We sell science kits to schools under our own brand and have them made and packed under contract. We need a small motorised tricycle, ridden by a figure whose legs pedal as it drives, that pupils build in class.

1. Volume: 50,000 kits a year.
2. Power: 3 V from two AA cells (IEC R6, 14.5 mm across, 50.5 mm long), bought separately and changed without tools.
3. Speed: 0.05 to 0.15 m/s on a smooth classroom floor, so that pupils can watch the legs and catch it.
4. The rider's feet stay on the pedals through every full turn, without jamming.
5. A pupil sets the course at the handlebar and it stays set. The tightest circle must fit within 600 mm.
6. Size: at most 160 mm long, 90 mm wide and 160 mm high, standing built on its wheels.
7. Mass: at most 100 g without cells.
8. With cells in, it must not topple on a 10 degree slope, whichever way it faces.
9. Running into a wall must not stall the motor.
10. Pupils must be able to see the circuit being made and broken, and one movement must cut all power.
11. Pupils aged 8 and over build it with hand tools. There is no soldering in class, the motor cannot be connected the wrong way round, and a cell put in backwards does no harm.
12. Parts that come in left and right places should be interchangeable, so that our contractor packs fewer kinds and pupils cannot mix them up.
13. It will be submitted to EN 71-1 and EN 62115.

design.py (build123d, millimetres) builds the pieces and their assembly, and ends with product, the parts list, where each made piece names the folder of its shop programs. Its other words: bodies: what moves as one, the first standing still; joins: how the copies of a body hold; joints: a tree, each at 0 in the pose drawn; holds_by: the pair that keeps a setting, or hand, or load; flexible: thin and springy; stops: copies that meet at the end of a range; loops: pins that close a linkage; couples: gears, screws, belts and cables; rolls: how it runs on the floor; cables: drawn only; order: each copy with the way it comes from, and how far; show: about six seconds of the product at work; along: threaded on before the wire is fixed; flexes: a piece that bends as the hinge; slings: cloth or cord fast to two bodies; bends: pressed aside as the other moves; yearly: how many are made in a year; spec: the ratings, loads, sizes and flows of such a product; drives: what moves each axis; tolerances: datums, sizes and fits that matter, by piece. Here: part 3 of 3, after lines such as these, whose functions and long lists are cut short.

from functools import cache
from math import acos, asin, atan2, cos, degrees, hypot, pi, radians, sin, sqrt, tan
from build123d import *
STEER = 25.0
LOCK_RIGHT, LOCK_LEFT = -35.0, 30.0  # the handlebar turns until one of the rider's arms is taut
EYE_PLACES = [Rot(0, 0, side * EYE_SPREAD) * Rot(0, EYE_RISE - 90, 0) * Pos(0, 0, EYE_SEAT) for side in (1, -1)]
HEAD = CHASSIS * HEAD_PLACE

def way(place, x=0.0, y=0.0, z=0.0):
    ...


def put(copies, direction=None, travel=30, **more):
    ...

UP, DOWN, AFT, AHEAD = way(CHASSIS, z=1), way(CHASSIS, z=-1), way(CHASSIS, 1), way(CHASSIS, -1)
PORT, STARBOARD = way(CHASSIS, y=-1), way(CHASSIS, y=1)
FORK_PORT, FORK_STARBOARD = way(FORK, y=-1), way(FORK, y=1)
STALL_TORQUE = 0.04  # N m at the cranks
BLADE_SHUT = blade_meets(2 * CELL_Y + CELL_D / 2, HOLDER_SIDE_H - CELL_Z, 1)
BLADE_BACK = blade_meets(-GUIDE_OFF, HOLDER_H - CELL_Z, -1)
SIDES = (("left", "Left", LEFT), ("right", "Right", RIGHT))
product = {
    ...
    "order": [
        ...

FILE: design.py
        # Sleeve and disc are pressed down to the post's head; the collar is pressed down until the disc meets the deck, which sets the washer.
        {"group": "post", "steps": [put("Post-1"), put("Sleeve-2", UP, 65), put("Fork disc-1", UP, 65), put("Steering washer-1", UP, 65)]},
        put("@post", DOWN, 65),
        put("Sleeve-1", UP, 55),
        {"group": "fork", "steps": [
            put("Front axle-1"), put("Front wheel-1", FORK_PORT), put("Tee-2", FORK_PORT), put("Tee-3", FORK_STARBOARD),
            put(["Fork rod-1", "Fork rod-2"], UP)]},
        put("@fork", DOWN),
        {"group": "handlebar", "steps": [put("Handlebar-1"), put("Tee-1", PORT, 45), put("Grip-1", PORT), put("Grip-2", STARBOARD)]},
        put("@handlebar", UP),
        put("Waist-1", in_place="wound"),
        *[put([f"{name} {part}-1"], in_place="wound") for _, name, _ in SIDES for part in ("thigh", "shin")],
        put("Sash-1", in_place="wound"),
        *[put(f"{name} arm-1", in_place="wound") for _, name, _ in SIDES],
        put("Head-1", UP),
        *[put([f"{part}-{k}" for part in ("Eye back", "Eye dome", "Pupil")], way(HEAD * place, z=1), 10) for k, place in enumerate(EYE_PLACES, 1)],
        put("Hair-1", in_place="wound"),
        put("Plait-1", in_place="wound"),  # bent to the head and tucked under the hair
    ],
    "show": [
        {"move": {"fork": STEER}, "seconds": 0.6},
        {"move": {"steering": LOCK_LEFT}, "seconds": 0.4},
        {"move": {"steering": LOCK_RIGHT}, "seconds": 0.6},
        {"move": {"steering": 0}, "seconds": 0.4},
        {"move": {"switch": BLADE_SHUT}, "seconds": 0.5},
        {"move": {"pedals": 1440}, "seconds": 3.5, "steady": True},
        {"move": {"switch": BLADE_BACK}, "seconds": 0.5},
    ],
    "spec": {"grams": 80,
             "volts": 3, "watts": 0.6, "loads": [{"joint": "pedals", "newton_metres": STALL_TORQUE}]},
}
